We run the robot welding cells of a car body plant, and a new cell needs a pneumatic clamping fixture for its turntable. It must locate and hold four long, narrow body pressings while a robot welds them.

1. Quantity: two fixtures a year, built to order. Aim: 90,000 euros each, ready to run.
2. Pressings: two kinds, A (about 840 mm long) and B (about 980 mm), each left and right hand. They are 2 mm galvanised sheet with height steps of up to 72 mm, and weigh up to 15 kg a nest.
3. Datum scheme: A has three supports under the sheet and three on top, with clamps at four. B has four under and three on top, with clamps at six. Each pressing has a round hole and a slot, 16.2 mm wide, 352 mm apart on A and 347 mm on B.
4. Clamping force: 1,500 N at each clamped point.
5. Pressings go in and out straight from above, and may be laid 5 mm off. The fixture reports each one seated.
6. Opening and closing: at most 4 s each.
7. Pressings get revised, so supports, clamps and pins must adjust in steps of 0.2 mm or finer.
8. Table: nothing reaches beyond 1,800 mm from its axis, open or closed. It takes groups of four M16 screws on a 100 mm square, and 20 mm locating pins. We drill it to your drawing.
9. Mass: at most 1,200 kg. We lift with a spreader beam, and any two lifting points must bear the whole.
10. Supplies: air at 6 bar, two 24 V rails of 4 A and a fieldbus, through one plug at the edge. If air or power fails, closed clamps stay shut and nothing heavier than 5 kg drops.
11. Duty: two shifts, about 200,000 loadings a year, in weld spatter.
12. The maker will be a general fixture shop with printing, turning, sheet work, welding, milling, grinding and painting, and suppliers for castings, extrusions, heat treatment, oversize machining and automation parts.

**Design reasoning**

**What the pressings ask for**

The pressings are light: 15 kg is 147 N on a nest. Three other loads size the tool. Each clamped point needs 1,500 N. Whatever holds the upper supports must move aside within the 4 s. And 1,200 kg may hang from two lifting points.

**Four nests on a round table**

Four nests side by side would leave the inner two reachable only over the outer ones. I put two on each long side, facing outward, one A and one B.

In a straight line, an A nest and a B nest with their actuators take about 2.7 m. Turning B by 22.5° brings this to about 2.5 m on one side, where B's far end passes outside its neighbour, and to about 2.6 m on the other. The hands are mirrored, and most plates serve both because they can be turned over.

**1,500 N from 6 bar**

A 50 mm piston gives 0.6 × π × 50² / 4 = 1,180 N. On a plain 28 mm crank that is 33 N m, or 320 N at a finger 102 mm out. It would also let go when the air fails.

A toggle that passes over centre multiplies the force and locks without air. Bought power clamps contain one, with switches and bearings, so I design none:

- Size 50, 102 mm arm: 1,500 N × 0.102 m = 153 N m, rated 160.
- Size 63, 175 mm arm: 263 N m, rated 380.
- Size 63 with two fingers at 125 mm: 375 N m, rated 380.

The first and last have too little in hand; point 4 of the check says what must change.

The force comes from spring. A finger's shim pack is 0.5 mm thicker than a rest's. Play takes about 0.1 mm, and 0.4 mm bends arm, shaft and riser. At an estimated 3 to 4 kN/mm that gives 1.2 to 1.6 kN, which thin leaves trim in steps of 0.3 to 0.4 kN.

**Upper supports that get out of the way**

Three supports on each pressing lie on top, yet it must lift straight out. Sliding carriages would need long guideways in the spatter. I hang the upper supports and their clamps on carriers that tilt up 90° about a level shaft: one on nest A, two on nest B. A carrier's clamp squeezes the sheet against a rest on the same carrier, so that force never crosses the hinge.

A carrier weighs an estimated 35 kg at most. With its centre 0.2 m out it asks 35 × 9.81 × 0.2 = 69 N m. A size 80 swing unit is weakest near 45°, where its piston has a lever of 36 mm: 2,720 N × 0.036 m = 98 N m. That leaves 29 N m for friction and to accelerate the load.

The swing unit shouldn't also set the position. An error of 0.1° moves a pin 241 mm out by 0.4 mm. So each carrier lands with a vee on a shimmed wedge, both of 450 HB wear steel. The cheeks are cut 0.15° ahead, and the locking toggle presses the vee down by 118 mm × tan 0.15° = 0.3 mm, an estimated 2.5 kN.

**Rests, pins and guides**

All 26 rests and 20 fingers are C45 blocks, 65 × 19 × 25 mm, with the bearing face induction hardened for the duty. Each stands on a pack of leaves of 2, 0.5, 0.2 and 0.1 mm, 5 mm in all under a rest and 5.5 mm under a finger, so it moves in steps of 0.1 mm. Two dowels keep its place when the screws are slack. Each pin has two packs, one for each direction.

The pins are 16 mm in a 16.2 mm hole, case hardened and ground. A ground 12 mm shank takes the side load, and the M10 thread only draws it home. Nest A's two pins come down from the carrier. Nest B has one fixed pin and one that rises before loading.

Guides with sloped tops are meant to catch a pressing laid 8 mm off and bring it within 1.5 mm. In nest B they finish just as the sheet reaches the tips of the pins. An inductive switch beside a fixed rest reports the pressing, and nest B has a second one at its tail.

**A flat frame within the mass**

A plain 40 mm plate of this outline weighs 3.2 m² × 0.04 m × 7,850 kg/m³ = 1,005 kg before any nest is on it. I use a 20 mm S235 deck with windows. Two box beams, 108 mm wide and 100 mm high, cross it, and two rails of 8 × 65 mm join their legs underneath. Hung by its eyes, it should stay below 70 MPa and sag about 1.3 mm; both are estimates to be measured.

Four M16 eyes stand on the beams. Each takes 700 kg on a straight pull, so two take 1,400 kg.

Eight tube legs carry pads with the table's M16 pattern and a 20 mm bore. They leave 160 mm under the deck for supplies.

**Accuracy only where pieces meet**

At two fixtures a year, moulds and castings never pay back, and milling from solid wastes steel. Most structural pieces are laser-cut plate, milled only where others seat. This is how I serve the price.

Welding pulls the frame, so it is stress relieved first. Then the leg pads are faced in one plane, and the nest pads from these, with 3 mm and 2 mm of stock. The frame needs a large portal mill from a supplier.

Each nest has a ground 14 mm base plate and a ground 14 mm tooling plate, 84 mm apart on turned posts. Welded risers are milled square from 20 to 19 mm, drilled and reamed. Arms are S355. Cheeks and cross blocks are aluminium, to keep the carriers light.

**Air and signals**

One coupling under the deck's edge feeds a distributor with a soft-start valve. A 12 mm hose and one cable run from there to a valve terminal between the two plates of each nest. Hoses of 8 mm go on to the cylinders. Those on a carrier are clipped to its cheeks in one or two bundles, each with a free loop at the hinge. They are of flame-retardant polyurethane made for weld spatter, and their leads have a cross-linked jacket. A 1 mm jacket over plain hoses would make them 10 mm thick, and they lie 8.2 mm apart.

Clamps and pins have bistable valves. The swing units and the two-finger clamps have pilot-operated check valves at both ports, which trap the air when the hoses are vented.

**Building and service**

The order is: frame, base plates, valves with their hoses, tooling plates, then risers fitted out on the bench. A master pressing is laid on the lower rests, and what is fitted after it is shimmed to it. Carriers are set on their landings before the cheeks are tightened, so nothing is forced.

A valve terminal slides out sideways once its hoses and leads are unplugged and its two screws are undone through the tooling plate. One riser in each nest B must be fitted out in place, because its blades cover the foot screws. That makes it slow to change.

**Check against the brief**

1. Price: not costed; quotes and shop hours must be added up against the 90,000 euros before release. Plate parts, shared pieces and catalogue clamps serve it.
2. Pressings, 15 kg a nest: met; the supports follow sheets 842 and 977 mm long with steps of up to 72 mm, and 147 N is a tenth of what one clamped rest bears.
3. Datum scheme: met, with 6 supports and 4 fingers on A, 7 and 6 on B, and two pins each.
4. 1,500 N: missed by size 50 and the two-finger clamps; to be tested at every finger. The two-finger clamps have 1% of torque in hand and size 50 has 4%, so a stiff riser must be trimmed down, but one leaf is 20% or more. With 400 N to spare they need 2 × 1,900 × 0.125 = 475 N m and 1,900 × 0.102 = 194 N m. Before release size 63 must replace size 50, and the two fingers must get a size 80, rated 800 N m, some 70 mm higher to clear the tooling plate and with its fingers drawn in to stay on the sheet. Room for these wider clamps, and the swing units' torque for the heavier carriers, must be worked out again. The model doesn't have these larger clamps.
5. Loading 5 mm off, and seat signal: to be tested with pressings.
6. Time: set to 1 + 0.5 + 2 = 3.5 s each way; to be tested. Nest B's pins take a further 0.5 s to rise before loading; if that counts as opening, it makes 4.0 s, the whole limit, and the swing should be set faster to leave some in hand.
7. Adjustment: met, 0.1 mm where 0.2 mm is allowed.
8. Reach: met, about 1,640 of 1,800 mm, at the hoses of a nest B's tilted far carrier. The table pattern is met: each pad has four 17.5 mm holes on a 100 mm square and a 20 mm H7 bore. The drawing for drilling your table is still to be made.
9. Mass: estimated at 900 to 1,030 kg of 1,200, to which the larger clamps of point 4 must be added; to be weighed. Lifting on two eyes: the eyes take 1,400 kg; the frame hung by only two is to be load tested.
10. Supplies: met; 30 valves of 1 W draw 1.25 A, and the sensors an estimated 1.4 A, each from its own 4 A rail. Holding without air: to be tested. A two-finger arm weighs 4.4 kg, and 5.1 kg with the piston and link that sink with it, so these clamps have check valves; on a size 80 it is heavier still. Pins and the other clamp arms have none and may sink, but weigh at most about 3 kg each.
11. Duty: to be tested. Hoses on the carriers are exposed to spatter, which burns into plain polyurethane, so they and their leads are of resistant makes. The fixed units still have plain hoses, pilot hoses and leads, which lie bare where they run above the tooling plate; before release these must be of resistant makes too, in the same sizes. How long these last, above all in the loops at the hinges, is part of the test; if it is too short, jacketed hoses of 10 mm need wider clips and make the loops stiffer. Each carrier has a single landing, so its stiffness against twist rests on two cheeks 78 mm apart. For nest A's 720 mm carrier plate the twist must be worked out before release, and a second landing added if it is too much.
12. Maker: the shop's trades cover the cutting, turning, milling, grinding, welding and painting, and its suppliers the heat treatment and the facing of the frame. Blackening and zinc plating are on neither list, so a supplier must be found.

design.py (build123d, millimetres) builds the pieces and their assembly, and ends with product, the parts list, where each made piece names the folder of its shop programs. Part 1 of 4:

FILE: design.py
"""Pneumatic body-panel fixture: a welded carrier frame with four clamping nests, two designs in two hands."""

import math
from collections import defaultdict, namedtuple
from contextlib import contextmanager

from build123d import *


# ---------------------------------------------------------------- standard sizes
PLATE = 20                                              # deck, blades, arms and carriers
PITCH = {4: 0.7, 5: 0.8, 6: 1, 8: 1.25, 10: 1.5, 12: 1.75, 16: 2}
CLEARANCE = {5: 5.5, 6: 6.6, 8: 9, 10: 11, 12: 13.5, 16: 17.5}
TAP_DRILL = {5: 4.2, 6: 5, 8: 6.8, 10: 8.5, 12: 10.2, 16: 14}
DRILL_ANGLE = 140
REAM_STOCK, REAM_RUN_OUT = 0.2, 1.5
LEAD_CHAMFER = 1                                        # of turned ends; mouths of holes and milled edges are broken 0.3
DOWEL_LENGTH, DOWEL_DEPTH = 24, 10                      # m6; so deep in the H7 hole of the piece that is tapped
TIGHT = 0.02                                            # the piece that is screwed on is reamed so much smaller, and keeps its dowels
# The second dowel of each pair is a diamond pin, whose lands lie across the line between the two: it takes up the error of their pitch
DIAMOND_LANDS, DIAMOND_ANGLE, DIAMOND_LONG = {6: 0.8, 8: 1}, 60, DOWEL_DEPTH + 1     # width of the lands, angle between the flats, length of the relieved end
DIAMOND_PLAY = 0.02                                     # f7 over the lands, which leaves 0.07 each way along that line
STUD_THREAD, STUD_LONG, STUD_RELIEF = 10, 14, (7.8, 2.5)        # threaded end of posts and pins
WASHERS = {6: (6.4, 10, 0.7), 8: (8.4, 13, 0.8), 10: (10.5, 21, 4)}     # conical under the arm caps' screws; a spacer under M10
PLAIN_WASHER = (6.4, 12, 1.6)                           # ISO 7089 M6
SLOT_PLAY = 2                                           # of two dowels far apart, the second stands in a slot that points at the first

# Hole patterns: thread, screw places, dowel diameter, dowel places.
Pattern = namedtuple("Pattern", "thread screws dowel dowels")


def four_screws(thread, wide, high, dowel):
    return Pattern(thread, [(i * wide / 2, j * high / 2) for i in (-1, 1) for j in (-1, 1)], dowel, [(-wide / 2, 0), (wide / 2, 0)])


SIDE = four_screws(10, 50, 45, 8)                       # side face of a power clamp, front of a swing unit
FRONT = four_screws(8, 30, 32, 6)                       # front face of a power clamp, faces of a pin cylinder
FOOT = four_screws(10, 48, 36, 8)                       # riser foot
BLOCK = Pattern(8, [(-7.5, 0), (22.5, 0)], 6, [(-22.5, 0), (7.5, 0)])   # standard arm shim 65 x 16
EDGE = Pattern(8, [(0, x) for x, _ in BLOCK.screws], 6, [(0, x) for x, _ in BLOCK.dowels])      # the same upright, in the edge of a bracket
CHEEK = Pattern(10, [(0, -35), (0, 35)], 8, [(0, -19), (0, 19)])
SIDE_DROP, FRONT_DROP, EDGE_DROP = 77.5, 71, 79         # middle of the pattern below a clamp's shaft

# ---------------------------------------------------------------- frame
# The welded frame is stress relieved at 600 C. Then the pads under its legs are faced in one plane and, standing on these, those under the nests.
DECK_TOP, DECK_RADIUS, DECK_HALF_WIDTH = 180, 1225, 700
DECK_WING = [(820, -290), (790, -140), (DECK_HALF_WIDTH, 200)]
DECK_WING_START = 445                                   # x at which the slanted edge leaves the arc
WINDOW_HALF, WINDOW_END, TONGUE_HALF, TONGUE_TIP = 345, 545, 210, 280
END_WINDOW = [(-53, -1085, 15), (-53, -640, 15), (-160, -640, 15), (-302, -750, 15), (-302, -1085, 15)]
SLANT_WINDOW = [(35, -1108, 12), (110, -885, 12), (330, -885, 12), (250, -1108, 12)]
SIDE_WINDOW = [(462, -100, 15), (620, -100, 15), (620, 270, 15), (462, 270, 15)]
SWING_NOTCH = (-130, 38, 346, 432)                      # u and v in nest A, for the cylinder of its swing unit
UNDER_A, UNDER_BEAM = (-675, -515, -885, -425), (-180, 180, 375, 447)       # windows under nest A and under the beams, in x and y
UNDER_B = [(90, 50, 20), (325, 50, 20), (325, 610, 20), (90, 610, 20), (90, 400, 20), (130, 350, 40), (130, 255, 40), (90, 205, 20)]     # in u and v
DECK_HOLES = [(-170, -310), (-85, -310), (85, -310), (170, -310), (-155, -508), (-88, -527), (88, -527), (155, -508), (135, -683)]
DECK_HOLE = 11
BEAM_Y, BEAM_WIDTH, BEAM_HALF, BEAM_WALL = 411, 108, 317, 12
BEAM_RISE, BEAM_DROP, BEAM_NOTCH, BEAM_CORNER = 100, 85, 218, 15
WEB_RECESS, WEB_HOLE, WEB_HOLE_X = 10, 26, 128
BEAM_END_HIGH, BEAM_END_LOW, BEAM_END_WIDTH = 60, 20, 132
EYE_X, EYE_PAD, EYE_HEADINGS = 250, (62, 70), (40, 0, 50, 120)
EYE_THREAD, EYE_SHANK = 16, 27                          # two eyes bear the whole tool: 700 kg each
CENTRE_PAD, CENTRE_PAD_Y, CENTRE_PAD_HOLES, CENTRE_PAD_THREAD = (120, 200), 447, (82, 68), 10
RIB_THICK, RIB_END, RIB_TIP_HIGH = 12, 1175, 55
LEGS = [(390, -945), (620, -190), (590, 347), (590, 965)]       # under the ends of each nest, and the same after a half turn
LEG_D, LEG_WALL, LEG_PAD, LEG_PAD_THICK, LEG_PAD_PITCH = 88.9, 5, 140, 12, 100
LEG_BORE = 20                                           # H7; two opposite pads take the table's round and relieved locating pins
# Two rails under the deck join the beams' legs. Hung by its eyes, the frame bears under 70 MPa and sags 1.3 mm
RAIL_X, RAIL_THICK, RAIL_ENDS, RAIL_FULL, RAIL_TIP, RAIL_COPE = 362, 8, (-890, 950), 580, 20, 6
PAD_THICK, TAB_PAD, SEAT_PAD, PAD_DOWEL_LENGTH = 8, (-14, 40, -22, 22), 32, 20      # the nests stand on these pads
PAD_STOCK, LEG_PAD_STOCK = 2, 3                         # what is faced off the pads, so that the pull of the welds doesn't count
PAD_TOP = DECK_TOP + PAD_THICK

# ---------------------------------------------------------------- nests: u outward, v along, z above the floor
# name: design, origin, heading from +y toward +x, hand
NESTS = {"A right": ("A", (428, 411), 0, 1), "B right": ("B", (162, -797), 22.5, 1),
         "B left": ("B", (-418, 184), 22.5, -1), "A left": ("A", (-428, -910), 0, -1)}
POST_D, POST_THREAD, POST_DEPTH = 32, 12, 24            # between base plate and tooling plate
POST_BAR_HOLE, POST_BAR_AT = 10, 30
DOWEL_POST_D, SPIGOT, SPIGOT_LONG, SLIP = 25, 12, 13, 0.01      # two dowel posts locate each tooling plate on its base plate
BASE_THICK, TABLE_THICK, TABLE = 14, 14, 300            # both plates are ground from 15 mm plate; TABLE is the top of the upper one
BASE_TOP = PAD_TOP + BASE_THICK
POST_LENGTH = TABLE - TABLE_THICK - BASE_TOP
TAB_WIDTH, TAB_NOSE, TAB_DOWEL = 60, 18, 22
TAB = Pattern(12, [(0, 0)], 8, [(TAB_DOWEL, 0)])
Nest = namedtuple("Nest", "base windows tabs back_screws posts dowel_posts pads plate lid datums valves grommets guide")
A = Nest(base=(45, 268, -75, 560), windows=((90, 228, 0, 275), (90, 230, 330, 485)), tabs=(0, 315), back_screws=((254, 0), (254, 500)),
         posts=((70, -45), (243, -50), (68, 535), (215, 530)), dowel_posts=((140, -52), (140, 535)), pads=((70, -45), (243, -50), (68, 535), (215, 530)),
         plate=(26, 294, -280, 600), lid=(140, 141), datums=(((46, -112), (80, -106)), ((268, 182), (260, 128))),
         valves=(195, 135), grommets=((222, 478),), guide=(256, 535))
B = Nest(base=(45, 362, -190, 800), windows=((90, 320, -120, 75), (90, 320, 130, 410), (90, 320, 475, 735)), tabs=(0, 670), back_screws=((347, -20), (347, 670)),
         posts=((125, -160), (255, -160), (66, 400), (338, 462), (130, 770), (325, 770)), dowel_posts=((341, -100), (341, 720)), pads=((255, -160), (66, 420), (345, 462), (325, 770)),
         plate=(42, 368, -297, 990), lid=(140, 275), datums=(((76, -268), (80, -226)), ((342, 400), (342, 356)), ((66, 930), (62, 870))),
         valves=(215, 270), grommets=((313, 298), (300, 95)), guide=(250, 830))
HOSE_HOLE, GROMMET = 50, (44, 56, 2)                    # bore, flange and its thickness
SMALL_SCREW = 6                                         # holds lids, datum blocks, guides, clips and valves
LID_D, LID_THICK, LID_OPENING, LID_BAR = 170, 3, 150, 24
DATUM_BLOCK, DATUM_COVER, DATUM_BORE = (30, 46, 25), (30, 30, 15), 10
DATUM, DATUM_SINK = Pattern(SMALL_SCREW, [(0, -14), (0, 14)], DATUM_BORE, [(0, 0)]), (11, 7)     # a dowel centres the datum bore itself

# Risers: the face that carries the load stands at u, v; the foot points along the heading (from +v toward +u).
RISER_WIDTH, FOOT_LENGTH, FOOT_HOLES_AT, FOOT_CORNER = 74, 90, 58, 7
GUSSET_THICK, GUSSET_HIGH, GUSSET_LONG, GUSSET_NOSE = 10, 165, 64, 8
RISER_PLATE = 19                                        # foot and face are milled square from 20 mm plate after welding
LOW, MIDDLE, HIGH, FRONT_HIGH = 235, 260, 285, 310      # levels of the seats that the risers serve
SIDE_SHORT, FRONT_SHORT = 4, 12                         # an upright ends so far below that level, clear of the arm's cap screws; beside a size 63, as in front
WIDE_HEAD, COLUMN = (94, 72), 15                        # head of the upright that carries two blades; a single blade stands so far off the middle

# Contact blocks stand on a 5 mm shim pack, and each pin on two, one for u and one for v: all are set in steps of 0.1. The sheet's middle lies SEAT from each seat.
# A finger's pack has one more leaf, PRELOAD: locked, finger and rest would stand 1.5 apart on the 2 mm sheet. The toggle's play takes 0.1 of that,
# and the other 0.4 springs arm, shaft and riser (3 to 4 kN/mm), which gives CLAMP_FORCE; the thin leaves trim it.
# Each unit is drawn where its finger or its landing touches. Its piston then has some 3 mm to go, over centre: the part of its range below 0.
LEAVES, PRELOAD = (2, 0.5, 0.2, 0.2, 0.1, 2), 0.5
FINGER_LEAVES = (PRELOAD, *LEAVES)
SHEET, SHIM, BLOCK_HIGH, BLOCK_LONG, BLOCK_WIDE, SHIM_WIDE = 2, 5, 25, 65, 19, 16
SEAT = SHEET / 2 + BLOCK_HIGH + SHIM
SHIM_SLOTS, PIN_SHIM = (9, 6.5), 48
REST_BORE, REST_BORE_DEPTH, BLOCK_BEVEL = 14, 10, 2
ARM_DEEP, ARM_TIP, CAP_GAP = 25, 35, 1
CRANKED_REACH, STRAIGHT_REACH, LONG_REACH, STRAIGHT_DROP = 102, 125, 175, 50
FORK_PLATE, FORK_PLATE_THICK = (92, 180, 112), 10       # from, to, width
FORK_BRIDGE, BRIDGE_SCREWS = (94, 178, 55), [(105, 0), (128, 0), (142, -13), (142, 13), (167, -13), (167, 13)]
REST_BLADE_HIGH = 84
# Guides catch a pressing that is laid 8 mm off, across or along, and bring it within GUIDE_GAP of its place
GUIDE_THICK, GUIDE_WIDE, GUIDE_LEAD, GUIDE_GAP = 10, 20, (14, 20), 1.5
GUIDE_SCREWS, GUIDE_FOOT, GUIDE_LAND = [(0, -32), (0, -62)], -74, 4
HIGH_LAND = 16                                          # in nest B the guides are done before the sheet meets the pins
# Forks: the pressing's inner and outer edge from the middle of the rest, height of the land over the sheet, place of the part sensor.
# A pressing of the wrong hand lands on the outer prong of the wide fork, and doesn't reach the sensor
Fork = namedtuple("Fork", "inner outer land sensor")
FORKS = {"Guide fork": Fork(-41, 34, GUIDE_LAND, -18), "Wide fork": Fork(-2, 86, HIGH_LAND, 58), "Tail fork": Fork(-56, 27, HIGH_LAND, None)}
STAND_THICK, STAND_FOOT, STAND_SCREWS = 12, (54, 20), [(0, 10), (0, 42)]        # guides that stand on the tooling plate
TAIL_GUIDE_FLOOR = 400                                  # below the sweep of nest A's far arm
EDGE_GUIDE_SCREWS, EDGE_GUIDE_FOOT = [(120, -30), (120, -46)], -56              # on the outreach blade

# ---------------------------------------------------------------- bought units; x forward, z from cylinder to head
Clamp = namedtuple("Clamp", "bore half front back top joint bottom rod_x crank eye rod square journal bearing piston cap_screw")
C50 = Clamp(50, 25, 22, -64, 48, -125, -237, -23, 28, 8, 16, 19, 25, (32, 12), (66, 34), 6)
C63 = Clamp(63, 28, 24, -72, 54, -130, -260, -26, 32, 9, 18, 22, 28, (35, 14), (77, 47), 8)
C80 = Clamp(80, 39, 40, -95, 88, -175, -382, -36, 46, 13, 25, 30, 40, (47, 20), (102, 56), 10)
END_CAP, PISTON_THICK, TUBE_WALL, TIE_ROD = 14, 12, 4, 5
SEAL, SEAL_GROOVE, SQUEEZE = 3, 4.5, 0.6                # a seal is drawn free: it is squeezed by a sixth
TIE_DEPTH, SHELL_SINK = 8, 7
OVER_CENTRE, RUN = 0.5, 0.1                             # the locked toggle stands past centre; play of running parts
GROUND_PLAY = 0.01                                      # of the toggle's ground pins, rollers and needle bearings
FLAG_AT = -23                                           # middle of the sensor flag, locked
PORT, PORT_PITCH, AIRWAY = 9.7, 0.907, 4                # G1/8
HOSE, LEAD, PILOT_HOSE, SUPPLY_HOSE, MAIN_HOSE, SUPPLY_CABLE = 8, 5, 4, 12, 16, 9
BAR = 6
ELBOW_OUT, ELBOW_NOSE = 11, 20
PILOT_PORT, PILOT_TAP, PILOT_LOOPS = (0, 0, 34), (15, 0, 24), (54, 60)      # of a check elbow; how far the two pilot hoses stand out
NIPPLE = 8                                              # push-in fittings and sockets stand out so far
PinCylinder = namedtuple("PinCylinder", "half depth guide length piston rod stroke holes_at")
PIN = PinCylinder(24, 68, 115, 200, (36, 24), 16, 20, 36)
PIN_D, PIN_POINT, PIN_TIP, PIN_PROUD, PIN_BAR_HOLE, PIN_BAR_AT = 16, 12, 3, 16, 5, 7
PIN_SHANK, PIN_SHANK_LONG = 12, 15                      # g6 in H7: the ground shank centres a pin and takes its side load, the thread only draws it home
PIN_SOCKET = (PIN_SHANK_LONG + 1, PIN_SHANK_LONG + STUD_LONG + 2)       # depth of the bore and of the thread
VALVES, STATION, STATIONS = (80, 300, 62), 22, 10       # valve terminal with its input module
ACCESS_HOLE = 18                                        # over each of its screws: it then slides out at the outer side, and the tooling plate stays on
SENSOR, SENSOR_GAP, SENSOR_PLUG = (18, 14), 3, 74       # tells that a pressing is there
SENSOR_SCREW, SENSOR_SCREWS, SENSOR_SLOT = 5, [(0, 28), (0, 50)], 6
SENSOR_SPACER = (18, 40, 15)                            # keeps three times the switch's range free of steel beside its face
DISTRIBUTOR, DISTRIBUTOR_Y = (270, 56, 60), -310        # under the near tongue of the deck
COUPLING, COUPLING_Y, COUPLING_SOCKET = (90, 50, 60), -1145, (48, 24, 40, 18)       # under the near edge of the deck, facing out
COUPLING_SCREWS, PORT_SPACING = [(-35, 0), (35, 0)], 25

# Opening angles: each unit can be set up to 135 degrees, and is set so that the pressing lifts clear; its open switch is slid to suit
OPENING, SWING_ANGLE, B_INNER_OPENING, A_OPENINGS = 105, 90, 90, {"near": 120, "far": 135}
CLAMP_FORCE = 1500                                      # N at a finger: 153 N m on a size 50; on a size 63, 188, 263, and 375 for the two fingers of the fork
PAYLOAD = 15                                            # kg of pressings in a nest, shared by its carriers

# Swing arms
CHEEK_FRONT, CROSS_THICK, CROSS_HIGH, CROSS_MIDDLE = 155, 30, 96, 57
CHEEK_OUTLINE = [(8, 56, 3), (75, 105, 30), (CHEEK_FRONT - 1, 105), (CHEEK_FRONT - 1, 3, 10), (75, -120, 30), (-70, -120, 15), (-70, -35, 15), (-54, -10, 3)]
CHEEK_TOP_HOLES, LIFT_THREAD = [(92, 105), (120, 105)], 8
NOTCH_RADIUS = 2.5                                      # in a milled vee; the corners of the square shaft are turned off further
# A carrier is placed by its landing, not by the toggle: a vee on the cross block comes down on a shimmed wedge on the riser, which sets its height and
# centres it along the shaft. The cheek's square is cut LANDING_LEAD degrees ahead, so that the locked toggle springs it on by 0.3, some 2.5 kN
LANDING_LEAD, LANDING_AT, LANDING_SEAT, HORN_LOW = 0.15, 97, -25, -78
WEDGE_WIDE, WEDGE_FLANK, WEDGE_ANGLE = 34, 12, 30
VEE_THICK, VEE_WIDE, VEE_DEEP, VEE_CLEAR = 15, 56, 14, 4
CLIP_HOLES, CLIP_OUT, CLIP_STEM, CLIP_STUD = {"A": (48, 18), "B": (94, 39)}, 34, 10, 10     # a clip grips each bundle on its cheek

# Nest A: shafts at u, v, z
A_LEVEL, A_TAIL_LEVEL = TABLE + LOW + SEAT, 505         # middle of the sheet
A_END, A_END_HEADING, A_END_RESTS = (156, -224, A_LEVEL + STRAIGHT_DROP), 27, 58
A_SWING = (0, 388, A_LEVEL)
A_CARRIER = A_SWING[0] + CHEEK_FRONT                    # inner face
A_NEAR, A_FAR = (A_CARRIER - C50.front, 180, A_LEVEL), (A_CARRIER - C50.front, 630, A_TAIL_LEVEL)
A_PIN_U, A_FAR_PIN_V, A_PIN_NOSE = 241, 546, 645
A_MID_REST = (246, 435)
BRACKET_LONG, BRACKET_HIGH, BRACKET_HOLES_AT = 104, 112, 50
A_CARRIER_OUTLINE = [(-30, 560, 5), (-30, 585, 5), (73, 609, 10), (77, 671, 10), (119, 693, 10), (600, 693, 10), (690, 630, 10), (690, A_TAIL_LEVEL + SEAT, 5),
                     (600, A_TAIL_LEVEL + SEAT, 5), (560, A_LEVEL + SEAT, 10), (112, A_LEVEL + SEAT, 10), (90, 560, 10)]

# Nest B
B_LEVEL, B_TAIL_LEVEL = TABLE + MIDDLE + SEAT, 565
B_NEAR_SWING, B_FAR_SWING = (330, -335, B_LEVEL), (264, 1025, TABLE + LOW + SEAT)
B_NEAR_CROSS, B_FAR_CROSS = ((u, z + CROSS_MIDDLE) for u, _, z in (B_NEAR_SWING, B_FAR_SWING))
B_NEAR_CARRIER, B_FAR_CARRIER = B_NEAR_SWING[1] + CHEEK_FRONT, B_FAR_SWING[1] - CHEEK_FRONT
B_INNER, B_OUTER = (266, B_NEAR_CARRIER + PLATE + C50.half, 653), (478, B_NEAR_CARRIER + PLATE + C50.half, 581)
B_FIRST, B_SECOND, B_THIRD = (122, 86, B_LEVEL), (122, 557, B_LEVEL), (82, 669, B_LEVEL + STRAIGHT_DROP)
B_TAIL = (435, B_FAR_CARRIER - PLATE - C63.half, B_TAIL_LEVEL - STRAIGHT_DROP)
B_THIRD_REST_U, B_OUTREACH, OUTREACH_LONG = 228, (185, -81), 110
B_PIN, PIN_BLADE_AT = (265, 222), 48
BLADE_ROOT, BLADE_TIP, RETAINER_HIGH, RETAINER_HOLES = 80, 28, 60, -50      # blades on the pin's riser and the second clamp's, down from the seat
B_BACKUP_AT, SPACER = (192, 655), (56, 56)
B_NEAR_OUTLINE = [(195, 640, 25), (195, 800, 6), (284, 800, 6), (284, 700, 35), (420, 700, 10), (430, 714, 6), (545, 714, 6),
                  (545, B_OUTER[2] + SEAT + SIDE_SHORT, 6), (440, B_OUTER[2] + SEAT + SIDE_SHORT, 6), (430, B_OUTER[2] + SEAT), (225, B_OUTER[2] + SEAT, 25)]
B_FAR_OUTLINE = [(145, 590, 8), (145, 700, 12), (360, 700, 12), (365, 670, 4), (410, 670, 8), (412, 635, 4), (505, 635, 8), (505, 550, 8), (412, 550, 8), (400, 572, 8), (330, 572, 8), (310, 590, 8)]
SHAFT_HOLE = 32
TAG, TAG_THICK, TAG_HOLE, TAG_SCREW = (55, 76), 2, (-20, 28), 5
A_TAG, A_TAG_TILT, B_TAG = (14, 103), 38, (378, 503)

# The pressings that the nests hold: outline from above (u, v), and the sheet's middle from the side (v, z).
A_TAIL_END, B_TAIL_END = 695, 800
A_PRESSING = [(164, -105), (248, -147), (280, -84), (280, A_TAIL_END), (205, A_TAIL_END), (205, -24)]
A_PRESSING_RUN = [(-150, A_LEVEL), (598, A_LEVEL), (644, A_TAIL_LEVEL), (700, A_TAIL_LEVEL)]
A_PRESSING_LIPS = [((279, -20), (279, 110), 22), ((279, 235), (279, 500), 22)]      # from, to, height
B_PRESSING = [(338, -177), (418, -177), (418, -80), (322, -70), (302, 156), (263, 563), (262, 700), (295, 750), (295, B_TAIL_END), (205, B_TAIL_END), (180, 700), (180, 610), (192, 563),
              (222, 150), (222, 30), (258, -76), (330, -76), (330, -150)]
B_PRESSING_RUN = [(-190, B_OUTER[2]), (-152, B_OUTER[2]), (-122, B_INNER[2]), (-86, B_INNER[2]), (-80, B_LEVEL), (700, B_LEVEL), (742, B_TAIL_LEVEL), (810, B_TAIL_LEVEL)]
B_PRESSING_LIPS = [((293, 240), (271, 470), -16), ((217, 240), (200, 470), -16)]
B_PRESSING_SLOTS, PIN_HOLE = [(223, 425), (232, 290)], PIN_D + 0.2

# Sizes that follow from these
ARM_PLANE = C50.half + PLATE / 2                        # middle of a size 50 arm, beside the clamp
VALVE_SCREWS = [(s * (VALVES[0] / 2 - 10), s * (VALVES[1] / 2 + 8)) for s in (-1, 1)]
FORK_PLANE = C63.half + PLATE / 2
SHORT_REST = CRANKED_REACH - C50.front - RISER_PLATE    # of the second clamp, from the back of its upright
B_FIXED_PIN = (B_SECOND[0] + CRANKED_REACH, B_SECOND[1] + ARM_PLANE - PLATE - SHIM)
PIN_BLADE_U = B_PIN[0] - PIN.depth / 2 - SHIM - PLATE / 2
BRACKET_REST = CRANKED_REACH - C50.front - PLATE
BRACKET_PIN = (A_PIN_U - A_CARRIER - PLATE, A_PIN_NOSE + PIN.holes_at - A_LEVEL - SEAT)
BACKUP_REST = (B_TAIL[0] - LONG_REACH - B_BACKUP_AT[0], B_TAIL_LEVEL + SEAT - B_BACKUP_AT[1])
ROD_OUT = PIN.stroke + 2                                # of a pin cylinder's rod, extended
SHORT_PIN = SEAT + PIN_PROUD
LONG_PIN = A_PIN_NOSE - ROD_OUT - A_LEVEL + PIN_PROUD
STRAIGHT_SEAT = SEAT - STRAIGHT_DROP
CROSS_X = CHEEK_FRONT - CROSS_THICK / 2
A_BRACKETS = [(A_NEAR[1] - ARM_PLANE, A_LEVEL), (A_FAR_PIN_V + PIN.half + SHIM + PLATE / 2, A_LEVEL), (A_FAR[1] + ARM_PLANE, A_TAIL_LEVEL)]
A_NEAR_PIN_V = A_NEAR[1] - C50.half + SHIM + PIN.depth / 2
DISTRIBUTOR_SCREWS = DECK_HOLES[1:3]
PIN_CASSETTE = (-PIN.guide + 8, -30)

# Hoses and leads, in u, v, z. A route: swivel of the two elbows (0 toward the cylinder's base), valve station, trunk and first lane in it,
# corners from the unit on, those of the sensor lead where it goes its own way, and the legs that are tied. A trunk: corners on the swing arm, then on the nest.
Route = namedtuple("Route", "elbows station trunk lane points lead ties", defaults=[None, ()])
ROUTES = {
    "A": {
        "end clamp": Route((-40, 0), 3, None, 0, [(108, -328, 276), (107, -306, 236), (110, -148, 232), (105, -81, 236), (92, 10, 236)],
                           [(110, -372, 356), (108, -328, 276), (107, -306, 236), (110, -148, 232), (105, -81, 236), (92, 10, 236)]),       # behind the pilot hoses
        "swing": Route((30, 150), 7, None, 0, [(-108, 310, 279), (-12, 268, 252), (45, 261, 239)],
                       [(-150, 360, 360), (-108, 310, 279), (-12, 268, 252), (45, 261, 239)], (0,)),
        "near clamp": Route((-90, -90), 4, "A near", 0, [(69, 257, 699), (106, 285, 671)],
                            [(11, 236, 680), (100, 274, 669)]),
        "near pin": Route((-90, -90), 5, "A near", 3, [(165, 285, 743), (116, 286, 705)], None, (0,)),
        "far pin": Route((-90, -90), 6, "A near", 6, [(270, 465, 750), (171, 450, 735), (135, 399, 765), (140, 320, 750), (115, 297, 690)],
                         [(335, 485, 740), (200, 445, 740), (135, 400, 765), (140, 320, 751), (115, 301, 692)], (2,)),
        "far clamp": Route((-90, -90), 8, "A far", 0, [(66, 539, 652), (98, 501, 627)],
                           [(15, 570, 620), (92, 510, 622)]),
        "part sensor": Route(None, 9, None, 0, [(224, 482, 330), (220, 476, 250), (140, 450, 256), (106, 380, 266), (98, 260, 264)])},
    "B": {
        "outer clamp": Route((35, 65), 0, "B near", 0, [(530, -222, 833), (462, -214, 832), (425, -206, 747)],
                             [(598, -185, 741), (479, -189, 766), (449, -194, 738)], (0, 1)),
        "inner clamp": Route((90, 90), 1, "B near", 3, [(212, -47, 863), (299, -55, 842), (305, -139, 778), (323, -169, 727), (414, -180, 736)],
                             [(143, -136, 812), (201, -75, 834), (294, -85, 820), (308, -140, 775), (320, -170, 728), (415, -178, 735)], (3,)),
        "near swing": Route((30, 150), 2, None, 0, [(255, -428, 285), (236, -326, 258), (187, -220, 242), (180, -112, 238), (123, 1, 236), (104, 76, 228)],
                            [(305, -485, 375), (255, -428, 285), (236, -326, 258), (187, -220, 242), (180, -112, 238), (123, 1, 236), (104, 76, 228)], (0,)),
        "first clamp": Route((-40, -70), 3, None, 0, [(8, 157, 305), (20, 143, 247), (98, 141, 226)]),
        "pin": Route((60, 95), 4, None, 0, [(320, 303, 313), (305, 292, 234), (299, 170, 233), (268, 71, 236), (125, 60, 238), (90, 136, 244)],
                     [(346, 275, 400), (320, 301, 313), (305, 292, 234), (299, 170, 233), (268, 71, 236), (125, 61, 238), (92, 136, 243)]),
        "part sensor": Route(None, 5, None, 0, [(298, 95, 350), (298, 92, 258), (240, 72, 260), (128, 68, 262), (98, 150, 264)]),
        "second clamp": Route((50, 70), 6, None, 0, [(5, 498, 308), (21, 492, 253), (98, 467, 244), (98, 379, 240)]),
        "third clamp": Route((50, 60), 7, None, 0, [(-22, 601, 335), (9, 559, 265), (106, 529, 236), (104, 421, 230)], None, (0,)),
        "far swing": Route((30, 150), 8, None, 0, [(187, 1123, 270), (172, 1010, 249), (186, 743, 239), (115, 633, 237), (112, 407, 262)],
                           [(240, 1175, 350), (187, 1123, 270), (172, 1010, 249), (186, 743, 239), (115, 633, 237), (112, 407, 262)]),
        "tail clamp": Route((-25, 0), 9, "B far", 0, [(509, 824, 849), (425, 837, 874), (356, 840, 795), (352, 885, 730)],
                            [(565, 879, 650), (430, 890, 699), (360, 890, 700)], (0, 2)),
        "tail sensor": Route(None, 10, "B far", 1, [(334, 790, 705), (355, 840, 745), (352, 885, 730)])}}
TRUNKS = {
    "A near": ([(108, 293, 586), (-18, 293, 580)],
               [(-114, 298, 556), (-111, 298, 463), (28, 295, 467), (107, 286, 401), (94, 265, 339), (5, 255, 333), (13, 223, 253), (61, 178, 251)]),
    "A far": ([(88, 481, 584), (-22, 481, 583)],
              [(-113, 480, 557), (-114, 478, 465), (-20, 480, 380), (3, 466, 265), (87, 421, 247), (102, 317, 237)]),
    "B near": ([(423, -210, 663), (423, -273, 601), (427, -348, 600)],
               [(419, -417, 480), (400, -429, 350), (401, -351, 272), (350, -267, 247), (293, -104, 237), (202, -14, 233), (126, 40, 221)]),
    "B far": ([(356, 906, 630), (356, 959, 582), (360, 1031, 574)],
              [(355, 1113, 491), (334, 1119, 337), (325, 1025, 259), (250, 894, 241), (229, 735, 236), (144, 615, 235), (124, 460, 235)])}
LANES, LANE_PITCH = [(0, 0), (1, 0), (0.5, 0.9), (-1, 0), (-0.5, -0.9), (-0.5, 0.9), (0.5, -0.9), (1.5, -0.9), (1.5, 0.9)], 8.2
HOSE_OUT, LEAD_OUT, LEAD_IN, BEND_REACH = 40, 28, 50, 80
STRAPS = {"A near": (34, (3, 4)), "A far": (28, (3,)), "B near": (28, (1, 4)), "B far": (28, (3,))}     # bore, and legs of the trunk
STRAP_WIDE, STRAP_THICK, TIE_BORE, BLUE = 12, 1.2, 22, "#6f9fe8 plastic"
# Hose and lead. Those on a carrier resist spatter: flame-retardant polyurethane, and a cross-linked jacket; the diameters are the same
PLAIN_LINES, SPATTER_LINES = (BLUE, "grey plastic"), ("black plastic", "#e8772e plastic")
# Supplies run under the deck, and dip under its rails: first port of the distributor, and x and y at which each pair leaves for its nest
SUPPLY_LANE, SUPPLY_CLIPS, SUPPLY_CLIP = 405, (-250, 250), 28
SUPPLIES = {"B left": (0, -SUPPLY_LANE, 560), "A left": (2, -470, None), "B right": (6, 470, None), "A right": (8, SUPPLY_LANE, 650)}
SUPPLY_CROSSING, SUPPLY_PITCH, SUPPLY_RISE, SUPPLY_DIP, SUPPLY_CLIMB = -525, 14, 95, 76, -380
PORTS, MAIN_PORT, MAIN_CLIPS, MAIN_CLIP = 10, 4, (-600, -880), 34

X, Y, Z = Vector(1, 0, 0), Vector(0, 1, 0), Vector(0, 0, 1)
UP, DOWN = (Align.CENTER, Align.CENTER, Align.MIN), (Align.CENTER, Align.CENTER, Align.MAX)
CUT = Mode.SUBTRACT


# ================================================================ helpers
class Frame:
    """Axes within the product. In a left-hand nest they are mirrored."""

    def __init__(self, origin=(0, 0, 0), x=X, y=Y, z=Z):
        self.origin, self.x, self.y, self.z = Vector(origin), x, y, z

    def way(self, v):
        a, b, c = v
        return self.x * a + self.y * b + self.z * c

    def local(self, v):
        return Vector(v.dot(self.x), v.dot(self.y), v.dot(self.z))

    def at(self, point):
        return self.origin + self.way(point)

    def sub(self, origin=(0, 0, 0), x=X, y=Y, z=Z):
        return Frame(self.at(origin), self.way(x), self.way(y), self.way(z))

    def face(self, origin, out, across):
        """A joint face: z points out of the tapped piece toward the screw heads."""
        return self.sub(origin, across, out.cross(across), out)

    def location(self, even):
        """A piece that is symmetric in z or y serves both hands: it is turned over."""
        return Location(Plane(self.origin, self.x, self.z if self.right_handed() or even == "y" else -self.z))

    def right_handed(self):
        return self.x.cross(self.y).dot(self.z) > 0

    def unmirrored(self):
        return Frame(self.origin, self.x, self.z.cross(self.x), self.z)

    def flat(self, point=(0, 0, 0)):
        return tuple(self.at(point))[:2]


def heading(degrees):
    return Vector(math.sin(math.radians(degrees)), math.cos(math.radians(degrees)), 0)


def turned(origin, degrees, frame=Frame()):
    """An upright frame whose x lies along a heading."""
    return frame.sub(origin, heading(degrees), heading(degrees - 90))


def swung(frame, degrees):
    """A frame turned about its y, the way an arm opens."""
    along, across = heading(90 - degrees), heading(-degrees)
    return frame.sub(x=Vector(along.X, 0, along.Y), z=Vector(across.X, 0, across.Y))


def nest_frame(name):
    _, origin, degrees, hand = NESTS[name]
    return Frame((*origin, 0), heading(degrees + 90) * hand, heading(degrees))


def outline(corners):
    """A face through corners (x, y) or (x, y, radius)."""
    points = [c[:2] for c in corners]
    anticlockwise = sum(a[0] * b[1] - b[0] * a[1] for a, b in zip(points, points[1:] + points[:1])) > 0
    with BuildSketch(mode=Mode.PRIVATE) as sketch:
        Polygon(*(points if anticlockwise else points[::-1]), align=None)
        for x, y, radius in (c for c in corners if len(c) == 3):
            fillet(sketch.vertices().sort_by_distance((x, y, 0))[0], radius)
    return sketch.sketch


def oblong(x0, x1, y0, y1, *radius):
    return [(x0, y0, *radius), (x1, y0, *radius), (x1, y1, *radius), (x0, y1, *radius)]


def half_turn(corners):
    return [(-x, -y, *rest) for x, y, *rest in corners]


def plate(corners, thick=PLATE, mode=Mode.ADD):
    """A plate that lies evenly about z = 0."""
    extrude(outline(corners), amount=thick / 2, dir=Z, both=True, mode=mode)


def prism(corners, y0, y1, mode=Mode.ADD):
    """An outline in x and z, from y0 to y1."""
    extrude(Plane.XZ.offset(-y0) * outline(corners), amount=y1 - y0, dir=Y, mode=mode)


def round_bar(spots, way, d, length, mode=Mode.ADD):
    with Locations(*[Plane(p, z_dir=way) for p in spots]):
        Cylinder(d / 2, length, align=UP, mode=mode)


def cuboid(x0, x1, y0, y1, z0, z1, mode=Mode.ADD):
    with Locations(((x0 + x1) / 2, (y0 + y1) / 2, (z0 + z1) / 2)):
        Box(abs(x1 - x0), abs(y1 - y0), abs(z1 - z0), mode=mode)


def through(points, d):
    with Locations(*points):
        Hole(d / 2)


def shifted(points, at):
    return [(at[0] + x, at[1] + y) for x, y in points]


def clear_holes(pattern, at, tight=TIGHT):
    through(shifted(pattern.screws, at), CLEARANCE[pattern.thread])
    through(shifted(pattern.dowels, at), pattern.dowel - tight)


def tapped_holes(pattern, at):
    through(shifted(pattern.screws, at), pattern.thread)
    through(shifted(pattern.dowels, at), pattern.dowel)


def hole_and_slot(points, d):
    """For two dowels that stand far apart along y."""
    through(points[:1], d)
    with BuildSketch(mode=Mode.PRIVATE) as slot:
        with Locations(points[1]):
            SlotCenterToCenter(2 * SLOT_PLAY, d, rotation=90)
    extrude(slot.sketch, amount=PLATE, both=True, mode=CUT)


def drill(spots, out, d, depth):
    """Blind holes that end in the drill's point."""
    with Locations(*[Plane(Vector(p) - out * depth, z_dir=out) for p in spots]):
        Cylinder(d / 2, depth, align=UP, mode=CUT)
        Cone(0, d / 2, d / 2 / math.tan(math.radians(DRILL_ANGLE / 2)), align=DOWN, mode=CUT)


def drilled_depth(thread, depth):
    return depth + 2 * PITCH[thread] + 1


def tap(spots, out, thread, depth):
    drill(spots, out, TAP_DRILL[thread], drilled_depth(thread, depth))
    round_bar(spots, -out, thread, depth, CUT)


def ream(spots, out, d, depth):
    drill(spots, out, d - REAM_STOCK, depth + REAM_RUN_OUT)
    round_bar(spots, -out, d, depth, CUT)


def spots(face, points):
    return [face.at((x, y, 0)) for x, y in points]


def blind_holes(pattern, face, depth=18):
    tap(spots(face, pattern.screws), face.z, pattern.thread, depth)
    ream(spots(face, pattern.dowels), face.z, pattern.dowel, DOWEL_DEPTH + 1)


def open_holes(pattern, face, depth):
    round_bar(spots(face, pattern.screws), -face.z, CLEARANCE[pattern.thread], depth, CUT)
    round_bar(spots(face, pattern.dowels), -face.z, pattern.dowel - TIGHT, depth, CUT)


OWN = Frame()


# ================================================================ where the risers stand
def beside(shaft, degrees, along, across):
    return turned(shaft, degrees).flat((along, across, 0))


RISERS_A = {
    "end clamp": (*beside(A_END, A_END_HEADING, C63.rod_x, C63.half), A_END_HEADING - 90),
    "inner rest": (*beside(A_END, A_END_HEADING, STRAIGHT_REACH - PLATE / 2, A_END_RESTS), A_END_HEADING + 180),
    "outer rest": (*beside(A_END, A_END_HEADING, STRAIGHT_REACH - PLATE / 2, -A_END_RESTS), A_END_HEADING + 180),
    "swing": (A_SWING[0] + C80.front, A_SWING[1], 90),
    "middle rest": (*A_MID_REST, 180)}
RISERS_B = {
    "near swing": (B_NEAR_SWING[0], B_NEAR_SWING[1] + C80.front, 0),
    "outreach": (*B_OUTREACH, -90),
    "first clamp": (B_FIRST[0] + C50.rod_x, B_FIRST[1] - C50.half, 180),
    "first rest": (B_FIRST[0] + CRANKED_REACH, B_FIRST[1] - C50.half - PLATE, 180),
    "pin": (PIN_BLADE_U + COLUMN, B_PIN[1] - PIN_BLADE_AT, 180),
    "second clamp": (B_SECOND[0] + C50.front, B_SECOND[1], 90),
    "third clamp": (B_THIRD[0] + C63.front, B_THIRD[1], 90),
    "third rest": (B_THIRD_REST_U + 8, B_THIRD[1] - C63.half, 0),
    "far swing": (B_FAR_SWING[0], B_FAR_SWING[1] - C80.front, 180)}


def riser_frame(stand, frame=OWN):
    u, v, degrees = stand
    return turned((u, v, TABLE), degrees, frame)


def foot_face(riser):
    return riser.face((FOOT_HOLES_AT, 0, 0), Z, Y)


def tab_pattern(nest):
    return Pattern(TAB.thread, [(0, v) for v in nest.tabs] + list(nest.back_screws), TAB.dowel, [(TAB_DOWEL, v) for v in nest.tabs])


def in_nest(name, corners):
    return [(*nest_frame(name).flat((u, v, 0)), *rest) for u, v, *rest in corners]


# ================================================================ frame pieces
def make_deck():
    start = (DECK_WING_START, -math.sqrt(DECK_RADIUS ** 2 - DECK_WING_START ** 2))
    sides = [(DECK_WING_START, -2 * DECK_RADIUS), start, *DECK_WING, (DECK_HALF_WIDTH, 2 * DECK_RADIUS)]
    window = [(WINDOW_HALF, -WINDOW_END, 10), (WINDOW_HALF, WINDOW_END, 10), (TONGUE_HALF, WINDOW_END, 10), (TONGUE_HALF, TONGUE_TIP, 5)]
    with BuildPart() as part:
        with BuildSketch():
            Circle(DECK_RADIUS)
            add(outline(sides + half_turn(sides)), mode=Mode.INTERSECT)
            add(outline(window + [(-x, y, r) for x, y, r in window[::-1]][:2] + half_turn(window) + [(x, -y, r) for x, y, r in window[::-1]][:2]), mode=CUT)
            for opening in (END_WINDOW, SLANT_WINDOW, SIDE_WINDOW):
                add(outline(opening), mode=CUT)
                add(outline(half_turn(opening)), mode=CUT)
            for opening in (oblong(*UNDER_A, 20), oblong(*UNDER_BEAM, 20), in_nest("B right", UNDER_B)):
                add(outline(opening), mode=CUT)
                add(outline(half_turn(opening)), mode=CUT)
            for name in ("A left", "A right"):
                add(outline(in_nest(name, oblong(*SWING_NOTCH, 10))), mode=CUT)
        extrude(amount=PLATE / 2, both=True)
        through(DECK_HOLES + half_turn(DECK_HOLES), DECK_HOLE)
        clips = [(s * SUPPLY_LANE, y) for s in (-1, 1) for y in SUPPLY_CLIPS] + [(0, y) for y in MAIN_CLIPS]
        tap([(*p, -PLATE / 2) for p in clips + shifted(COUPLING_SCREWS, (0, COUPLING_Y))], -Z, SMALL_SCREW, CLIP_STUD + 2)
        for name, (kind, *_) in NESTS.items():
            through(in_nest(name, tab_pattern(A if kind == "A" else B).screws), TAB.thread)
    return part.part


def make_beam_wall():
    half = [(BEAM_NOTCH, 0), (BEAM_NOTCH, -BEAM_DROP, 4), (RAIL_X, -BEAM_DROP), (RAIL_X, -PLATE - RAIL_COPE), (BEAM_HALF + BEAM_WALL, -BEAM_END_LOW),
            (BEAM_HALF, -BEAM_END_LOW), (BEAM_HALF, BEAM_RISE, BEAM_CORNER)]
    with BuildPart() as part:
        plate(half + [(-x, *rest) for x, *rest in half[::-1]], BEAM_WALL)
    return part.part


def make_rail():
    (near, far), deep = RAIL_ENDS, BEAM_DROP - PLATE
    with BuildPart() as part:
        plate([(near, 0), (far, 0), (far, -RAIL_TIP, 5), (RAIL_FULL, -deep), (-RAIL_FULL, -deep), (near, -RAIL_TIP, 5)], RAIL_THICK)
    return part.part


def make_tab_pad():
    with BuildPart() as part:
        plate(oblong(*TAB_PAD, 5), PAD_THICK)
        clear_holes(TAB, (0, 0))
    return part.part


def make_seat_pad():
    with BuildPart() as part:
        plate(oblong(-SEAT_PAD / 2, SEAT_PAD / 2, -SEAT_PAD / 2, SEAT_PAD / 2, 5), PAD_THICK)
        Hole(CLEARANCE[TAB.thread] / 2)
    return part.part


def make_beam_web():
    with BuildPart() as part:
        Box(2 * (BEAM_HALF - BEAM_CORNER), BEAM_WIDTH - 2 * BEAM_WALL, BEAM_WALL)
        through([(-WEB_HOLE_X, 0), (WEB_HOLE_X, 0)], WEB_HOLE)
        through([(-EYE_X, 0), (EYE_X, 0)], EYE_THREAD + 2)      # for the eye bolts' shanks
    return part.part


def make_beam_end():
    with BuildPart() as part:
        plate(oblong(-BEAM_END_WIDTH / 2, BEAM_END_WIDTH / 2, -BEAM_END_LOW, BEAM_END_HIGH, 8), BEAM_WALL)
    return part.part


def make_eye_pad():
    wide, long = EYE_PAD
    with BuildPart() as part:
        plate(oblong(-wide / 2, wide / 2, -long / 2, long / 2, 3))
        through([(0, 0)], EYE_THREAD)
    return part.part


def make_centre_pad():
    wide, long = CENTRE_PAD
    with BuildPart() as part:
        plate(oblong(-wide / 2, wide / 2, -long / 2, long / 2, 4))
        with GridLocations(*CENTRE_PAD_HOLES, 2, 3):
            Hole(CENTRE_PAD_THREAD / 2)
    return part.part


def make_rib():
    root, pad_end = BEAM_Y + BEAM_WIDTH / 2, CENTRE_PAD_Y + CENTRE_PAD[1] / 2
    with BuildPart() as part:
        plate([(root, 0), (RIB_END, 0), (RIB_END, RIB_TIP_HIGH, 10), (pad_end + 10, BEAM_RISE), (root, BEAM_RISE)], RIB_THICK)
    return part.part


def make_leg():
    with BuildPart() as part:
        with BuildSketch():
            Circle(LEG_D / 2)
            Circle(LEG_D / 2 - LEG_WALL, mode=CUT)
        extrude(amount=DECK_TOP - PLATE - LEG_PAD_THICK)
    return part.part


def make_mounting_pad():
    with BuildPart() as part:
        plate(oblong(-LEG_PAD / 2, LEG_PAD / 2, -LEG_PAD / 2, LEG_PAD / 2, 15), LEG_PAD_THICK)
        with GridLocations(LEG_PAD_PITCH, LEG_PAD_PITCH, 2, 2):
            Hole(CLEARANCE[16] / 2)
        Hole(LEG_BORE / 2)
    return part.part


# ================================================================ nest plates
def base_plate(nest):
    u0, u1, v0, v1 = nest.base
    corners = [(u0, v0, 10), (u1, v0, 10), (u1, v1, 10), (u0, v1, 10)]
    for v in nest.tabs[::-1]:
        corners += [(u0, v + TAB_WIDTH / 2, 4), (-TAB_NOSE, v + TAB_WIDTH / 2, 6), (-TAB_NOSE, v - TAB_WIDTH / 2, 6), (u0, v - TAB_WIDTH / 2, 4)]
    with BuildPart() as part:
        plate(corners, BASE_THICK)
        for window in nest.windows:
            plate(oblong(*window, 15), BASE_THICK, CUT)
        through(tab_pattern(nest).screws, CLEARANCE[TAB.thread])
        hole_and_slot(tab_pattern(nest).dowels, TAB.dowel)
        through(nest.dowel_posts, SPIGOT)
        through(nest.posts, STUD_THREAD)
        through(shifted(VALVE_SCREWS, nest.valves), SMALL_SCREW)
    return part.part


def make_base_plate_a():
    return base_plate(A)


def make_base_plate_b():
    return base_plate(B)


def tooling_plate(nest, risers):
    feet = [foot_face(riser_frame(stand)) for stand in risers.values()]
    with BuildPart() as part:
        with BuildSketch():
            add(outline(oblong(*nest.plate, 8)))
            with Locations(nest.lid):       # two hand holes to the valves' fittings
                Circle(LID_OPENING / 2, mode=CUT)
                Rectangle(LID_OPENING + 4, LID_BAR)
        extrude(amount=TABLE_THICK / 2, both=True)
        through([nest.lid], SMALL_SCREW)
        through(nest.posts, CLEARANCE[POST_THREAD])
        hole_and_slot(nest.dowel_posts, SPIGOT)
        through(shifted(VALVE_SCREWS, nest.valves), ACCESS_HOLE)
        through(shifted(STAND_SCREWS, nest.guide), SMALL_SCREW)
        through(nest.grommets, HOSE_HOLE)
        through([foot.flat((*p, 0)) for foot in feet for p in FOOT.screws], FOOT.thread)
        through([foot.flat((*p, 0)) for foot in feet for p in FOOT.dowels], FOOT.dowel)
        for block, cover in nest.datums:
            through(shifted(DATUM.screws, block) + [cover], SMALL_SCREW)
            through([block], DATUM.dowel - TIGHT)
        if nest is B:
            through(shifted([TAG_HOLE], B_TAG), TAG_SCREW)
    return part.part


def make_tooling_plate_a():
    return tooling_plate(A, RISERS_A)


def make_tooling_plate_b():
    return tooling_plate(B, RISERS_B)


def studded(body, shoulder=0):
    """Half section of a turned piece: its body, and below the shoulder a threaded end with a lead-in and a round relief groove."""
    crest, root, r, tip = STUD_THREAD / 2, STUD_RELIEF[0] / 2, STUD_RELIEF[1] / 2, shoulder - STUD_LONG
    run_out = (crest, shoulder - r - math.sqrt(r ** 2 - (root + r - crest) ** 2))
    with BuildSketch(Plane.XZ, mode=Mode.PRIVATE) as sketch:
        with BuildLine():
            Polyline((root + r, shoulder), *body, (0, tip), (crest - LEAD_CHAMFER, tip), (crest, tip + LEAD_CHAMFER), run_out)
            ThreePointArc(run_out, (root, shoulder - r), (root + r, shoulder))
        make_face()
    return sketch.sketch


def make_post():    # screws into the base plate
    r, c = POST_D / 2, LEAD_CHAMFER
    with BuildPart() as part:
        revolve(studded([(r - c, 0), (r, c), (r, POST_LENGTH - c), (r - c, POST_LENGTH), (0, POST_LENGTH)]), Axis.Z)
        tap([(0, 0, POST_LENGTH)], Z, POST_THREAD, POST_DEPTH)
        round_bar([(0, -r, POST_BAR_AT)], Y, POST_BAR_HOLE, POST_D, CUT)       # for a tommy bar
    return part.part


def make_dowel_post():      # pressed into the base plate; the tooling plate slips over its upper spigot
    with BuildPart() as part:
        Cylinder(DOWEL_POST_D / 2, POST_LENGTH, align=UP)
        round_bar([(0, 0, 0)], -Z, SPIGOT + TIGHT, SPIGOT_LONG)
        round_bar([(0, 0, POST_LENGTH)], Z, SPIGOT - SLIP, SPIGOT_LONG)
        rims = part.edges().filter_by(GeomType.CIRCLE)
        chamfer([*rims.sort_by(SortBy.RADIUS)[-2:], rims.sort_by(Axis.Z)[0], rims.sort_by(Axis.Z)[-1]], LEAD_CHAMFER)
    return part.part


def make_lid():
    with BuildPart() as part:
        Cylinder(LID_D / 2, LID_THICK)
        Hole(CLEARANCE[SMALL_SCREW] / 2)
    return part.part


def make_tag():
    with BuildPart() as part:
        plate(oblong(-TAG[0] / 2, TAG[0] / 2, -TAG[1] / 2, TAG[1] / 2, 3), TAG_THICK)
        through([TAG_HOLE], CLEARANCE[TAG_SCREW])
    return part.part


def make_datum_block():
    with BuildPart() as part:
        Box(*DATUM_BLOCK, align=UP)
        with Locations((0, 0, DATUM_BLOCK[2])):
            with Locations(*DATUM.screws):
                CounterBoreHole(CLEARANCE[SMALL_SCREW] / 2, DATUM_SINK[0] / 2, DATUM_SINK[1])
        through([(0, 0)], DATUM_BORE)
    return part.part


def make_datum_cover():
    with BuildPart() as part:
        Box(*DATUM_COVER, align=UP)
        with Locations((0, 0, DATUM_COVER[2])):
            CounterBoreHole(CLEARANCE[SMALL_SCREW] / 2, DATUM_SINK[0] / 2, DATUM_SINK[1])
    return part.part


# ================================================================ risers
def make_riser_foot():
    half = [(RISER_WIDTH / 2, 0), (RISER_WIDTH / 2, FOOT_LENGTH - FOOT_CORNER), (RISER_WIDTH / 2 - FOOT_CORNER, FOOT_LENGTH)]
    with BuildPart() as part:
        plate(half + [(-x, y) for x, y in half[::-1]], RISER_PLATE)
        clear_holes(FOOT, (0, FOOT_HOLES_AT))
    return part.part


def make_riser_gusset():
    with BuildPart() as part:
        plate([(GUSSET_NOSE, 0), (GUSSET_LONG, 0), (GUSSET_LONG, GUSSET_NOSE), (GUSSET_NOSE, GUSSET_HIGH), (0, GUSSET_HIGH), (0, GUSSET_NOSE)], GUSSET_THICK)
    return part.part


def pattern_height(high, pattern):
    """Middle of a riser's pattern above the tooling plate."""
    return high + SEAT - (SIDE_DROP if pattern is SIDE else FRONT_DROP if pattern is FRONT else EDGE_DROP)

def upright(high, pattern, short=SIDE_SHORT, columns=(0,)):
    """An upright with two columns of holes serves both hands."""
    half, top = RISER_WIDTH / 2, high - short
    with BuildPart() as part:
        plate([(-half, RISER_PLATE), (half, RISER_PLATE), (half, top, 5), (-half, top, 5)], RISER_PLATE)
        for x in columns:
            clear_holes(pattern, (x, pattern_height(high, pattern)))
    return part.part


def make_low_upright():
    return upright(LOW, SIDE)


def make_middle_upright():
    return upright(MIDDLE, SIDE)


def make_high_upright():
    return upright(HIGH, SIDE, FRONT_SHORT)


def make_pin_upright():
    return upright(MIDDLE, EDGE, FRONT_SHORT, (-COLUMN, COLUMN))


def make_outreach_upright():
    return upright(FRONT_HIGH, EDGE, FRONT_SHORT, (-COLUMN, COLUMN))


def make_high_front_upright():
    return upright(FRONT_HIGH, FRONT, FRONT_SHORT)


def make_wide_upright():
    """Carries a clamp in front, and a blade at each edge of its back."""
    (wide, high), top = WIDE_HEAD, MIDDLE - FRONT_SHORT
    half = [(RISER_WIDTH / 2, RISER_PLATE), (RISER_WIDTH / 2, top - high - PLATE, 10), (wide / 2, top - high, 10), (wide / 2, top, 5)]
    with BuildPart() as part:
        plate(half + [(-x, *rest) for x, *rest in half[::-1]], RISER_PLATE)
        clear_holes(FRONT, (0, pattern_height(MIDDLE, FRONT)))
        for x in (-ARM_PLANE, ARM_PLANE):
            clear_holes(EDGE, (x, pattern_height(MIDDLE, EDGE)))
    return part.part


def make_landing_horn():    # welded to the back of a swing unit's upright; the origin is the unit's shaft
    root, tip = C80.front + RISER_PLATE, LANDING_AT + ARM_TIP
    with BuildPart() as part:
        plate([(root, LANDING_SEAT), (root, HORN_LOW), (root + PLATE, HORN_LOW, 6), (tip, LANDING_SEAT - BLADE_TIP, 6), (tip, LANDING_SEAT)])
        blind_holes(BLOCK, OWN.face((LANDING_AT, LANDING_SEAT, 0), Y, X), 14)
    return part.part


# ================================================================ contact blocks, blades and pins
def contact_block():
    """Seat at z = 0, hardened face on top."""
    end, top = BLOCK_LONG / 2, BLOCK_HIGH
    prism([(-end, 0), (end, 0), (end, top - BLOCK_BEVEL), (end - BLOCK_BEVEL, top), (BLOCK_BEVEL - end, top), (-end, top - BLOCK_BEVEL)], -BLOCK_WIDE / 2, BLOCK_WIDE / 2)


def make_finger():
    with BuildPart() as part:
        contact_block()
        blind_holes(BLOCK, OWN.face((0, 0, 0), -Z, X), 14)
    return part.part


def rest_holes():
    with Locations(*[(x, y, BLOCK_HIGH) for x, y in BLOCK.screws]):
        CounterBoreHole(CLEARANCE[BLOCK.thread] / 2, REST_BORE / 2, REST_BORE_DEPTH)
    through(BLOCK.dowels, BLOCK.dowel - TIGHT)


def make_rest():
    with BuildPart() as part:
        contact_block()
        rest_holes()
    return part.part


def wedge_half(below_top):
    """Half the width between the flanks of a landing."""
    return WEDGE_WIDE / 2 - (WEDGE_FLANK - below_top) * math.tan(math.radians(WEDGE_ANGLE))


def make_landing_wedge():
    half = [(WEDGE_WIDE / 2, 0), (WEDGE_WIDE / 2, BLOCK_HIGH - WEDGE_FLANK), (wedge_half(0), BLOCK_HIGH)]
    with BuildPart() as part:
        extrude(Plane.YZ * outline(half + [(-y, z) for y, z in half[::-1]]), amount=BLOCK_LONG / 2, both=True)
        rest_holes()
    return part.part


WEDGE_TOP = LANDING_SEAT + SHIM + BLOCK_HIGH


def make_landing_vee():     # behind the cross block, where it also takes the carrier's screws; y = 0 is the level of the shaft
    mouth = VEE_DEEP - VEE_CLEAR
    half = [(wedge_half(-VEE_CLEAR), WEDGE_TOP + VEE_CLEAR, NOTCH_RADIUS), (wedge_half(mouth), WEDGE_TOP - mouth), (VEE_WIDE / 2, WEDGE_TOP - mouth, 3),
            (VEE_WIDE / 2, CROSS_MIDDLE + VEE_WIDE / 2, 5)]
    with BuildPart() as part:
        plate(half + [(-x, *rest) for x, *rest in half[::-1]], VEE_THICK)
        tapped_holes(FRONT, (0, CROSS_MIDDLE))
    return part.part


def leaf(size, pattern, thick, open_to):
    """A thick leaf is slotted toward one edge, and slides in. A thin one has holes, so that it stays on the dowels when the screws are slack."""
    with BuildPart() as part:
        with BuildSketch():
            Rectangle(*size)
            for points, wide in zip((pattern.screws, pattern.dowels), SHIM_SLOTS):
                with Locations(*points):
                    Circle(wide / 2, mode=CUT)
                    if thick == max(LEAVES):
                        Rectangle(max(size), wide, open_to, (Align.MIN, Align.CENTER), CUT)
        extrude(amount=thick / 2, both=True)
    return part.part


def shim(thick):
    return leaf((BLOCK_LONG, SHIM_WIDE), BLOCK, thick, -90)


def pin_shim(thick):    # under a pin cylinder
    return leaf((PIN_SHIM, PIN_SHIM), FRONT, thick, 180)


def make_shim_2():
    return shim(2)


def make_shim_0_5():
    return shim(0.5)


def make_shim_0_2():
    return shim(0.2)


def make_shim_0_1():
    return shim(0.1)


def make_pin_shim_2():
    return pin_shim(2)


def make_pin_shim_0_5():
    return pin_shim(0.5)


def make_pin_shim_0_2():
    return pin_shim(0.2)


def make_pin_shim_0_1():
    return pin_shim(0.1)


def make_rest_blade():
    with BuildPart() as part:
        plate([(-RISER_WIDTH / 2, -REST_BLADE_HIGH, 6), (RISER_WIDTH / 2, -REST_BLADE_HIGH, 6), (RISER_WIDTH / 2, 0), (-RISER_WIDTH / 2, 0)])
        tapped_holes(SIDE, (0, SEAT - SIDE_DROP))
        through(GUIDE_SCREWS, SMALL_SCREW)
        blind_holes(BLOCK, OWN.face((0, 0, 0), Y, X), 12)
    return part.part


def prong(edge, land, side=1):
    """The top of a guide, from its back over the lead-in to the edge that guides, which is upright as far as land."""
    back, high = GUIDE_LEAD
    return [(edge + side * GUIDE_WIDE, land + high, 2), (edge + side * back, land + high, 2), (edge, land, 5)]


def make_guide_finger():
    half = GUIDE_WIDE / 2
    with BuildPart() as part:
        plate([(-half, GUIDE_FOOT, 3), (half, GUIDE_FOOT, 3), *prong(-half, SEAT + GUIDE_LAND)], GUIDE_THICK)
        through(GUIDE_SCREWS, CLEARANCE[SMALL_SCREW])
    return part.part


def guide_fork(fork):       # y = 0 is the seat of the rest
    halves = [[(side * GUIDE_WIDE if abs(edge) < 3 * GUIDE_WIDE else edge - side * GUIDE_WIDE, GUIDE_FOOT, 5), (edge + side * GUIDE_WIDE, -GUIDE_WIDE, 5),
               *prong(edge, SEAT + fork.land, side), (edge, -GUIDE_LAND, 3)] for side, edge in ((1, fork.outer + GUIDE_GAP), (-1, fork.inner - GUIDE_GAP))]
    with BuildPart() as part:
        plate(halves[0] + halves[1][::-1], GUIDE_THICK)
        through(GUIDE_SCREWS, CLEARANCE[SMALL_SCREW])
        if fork.sensor:
            through([(fork.sensor, -y) for _, y in SENSOR_SCREWS], SENSOR_SCREW)
    return part.part


def make_guide_fork():
    return guide_fork(FORKS["Guide fork"])


def make_wide_fork():
    return guide_fork(FORKS["Wide fork"])


def make_tail_fork():
    return guide_fork(FORKS["Tail fork"])
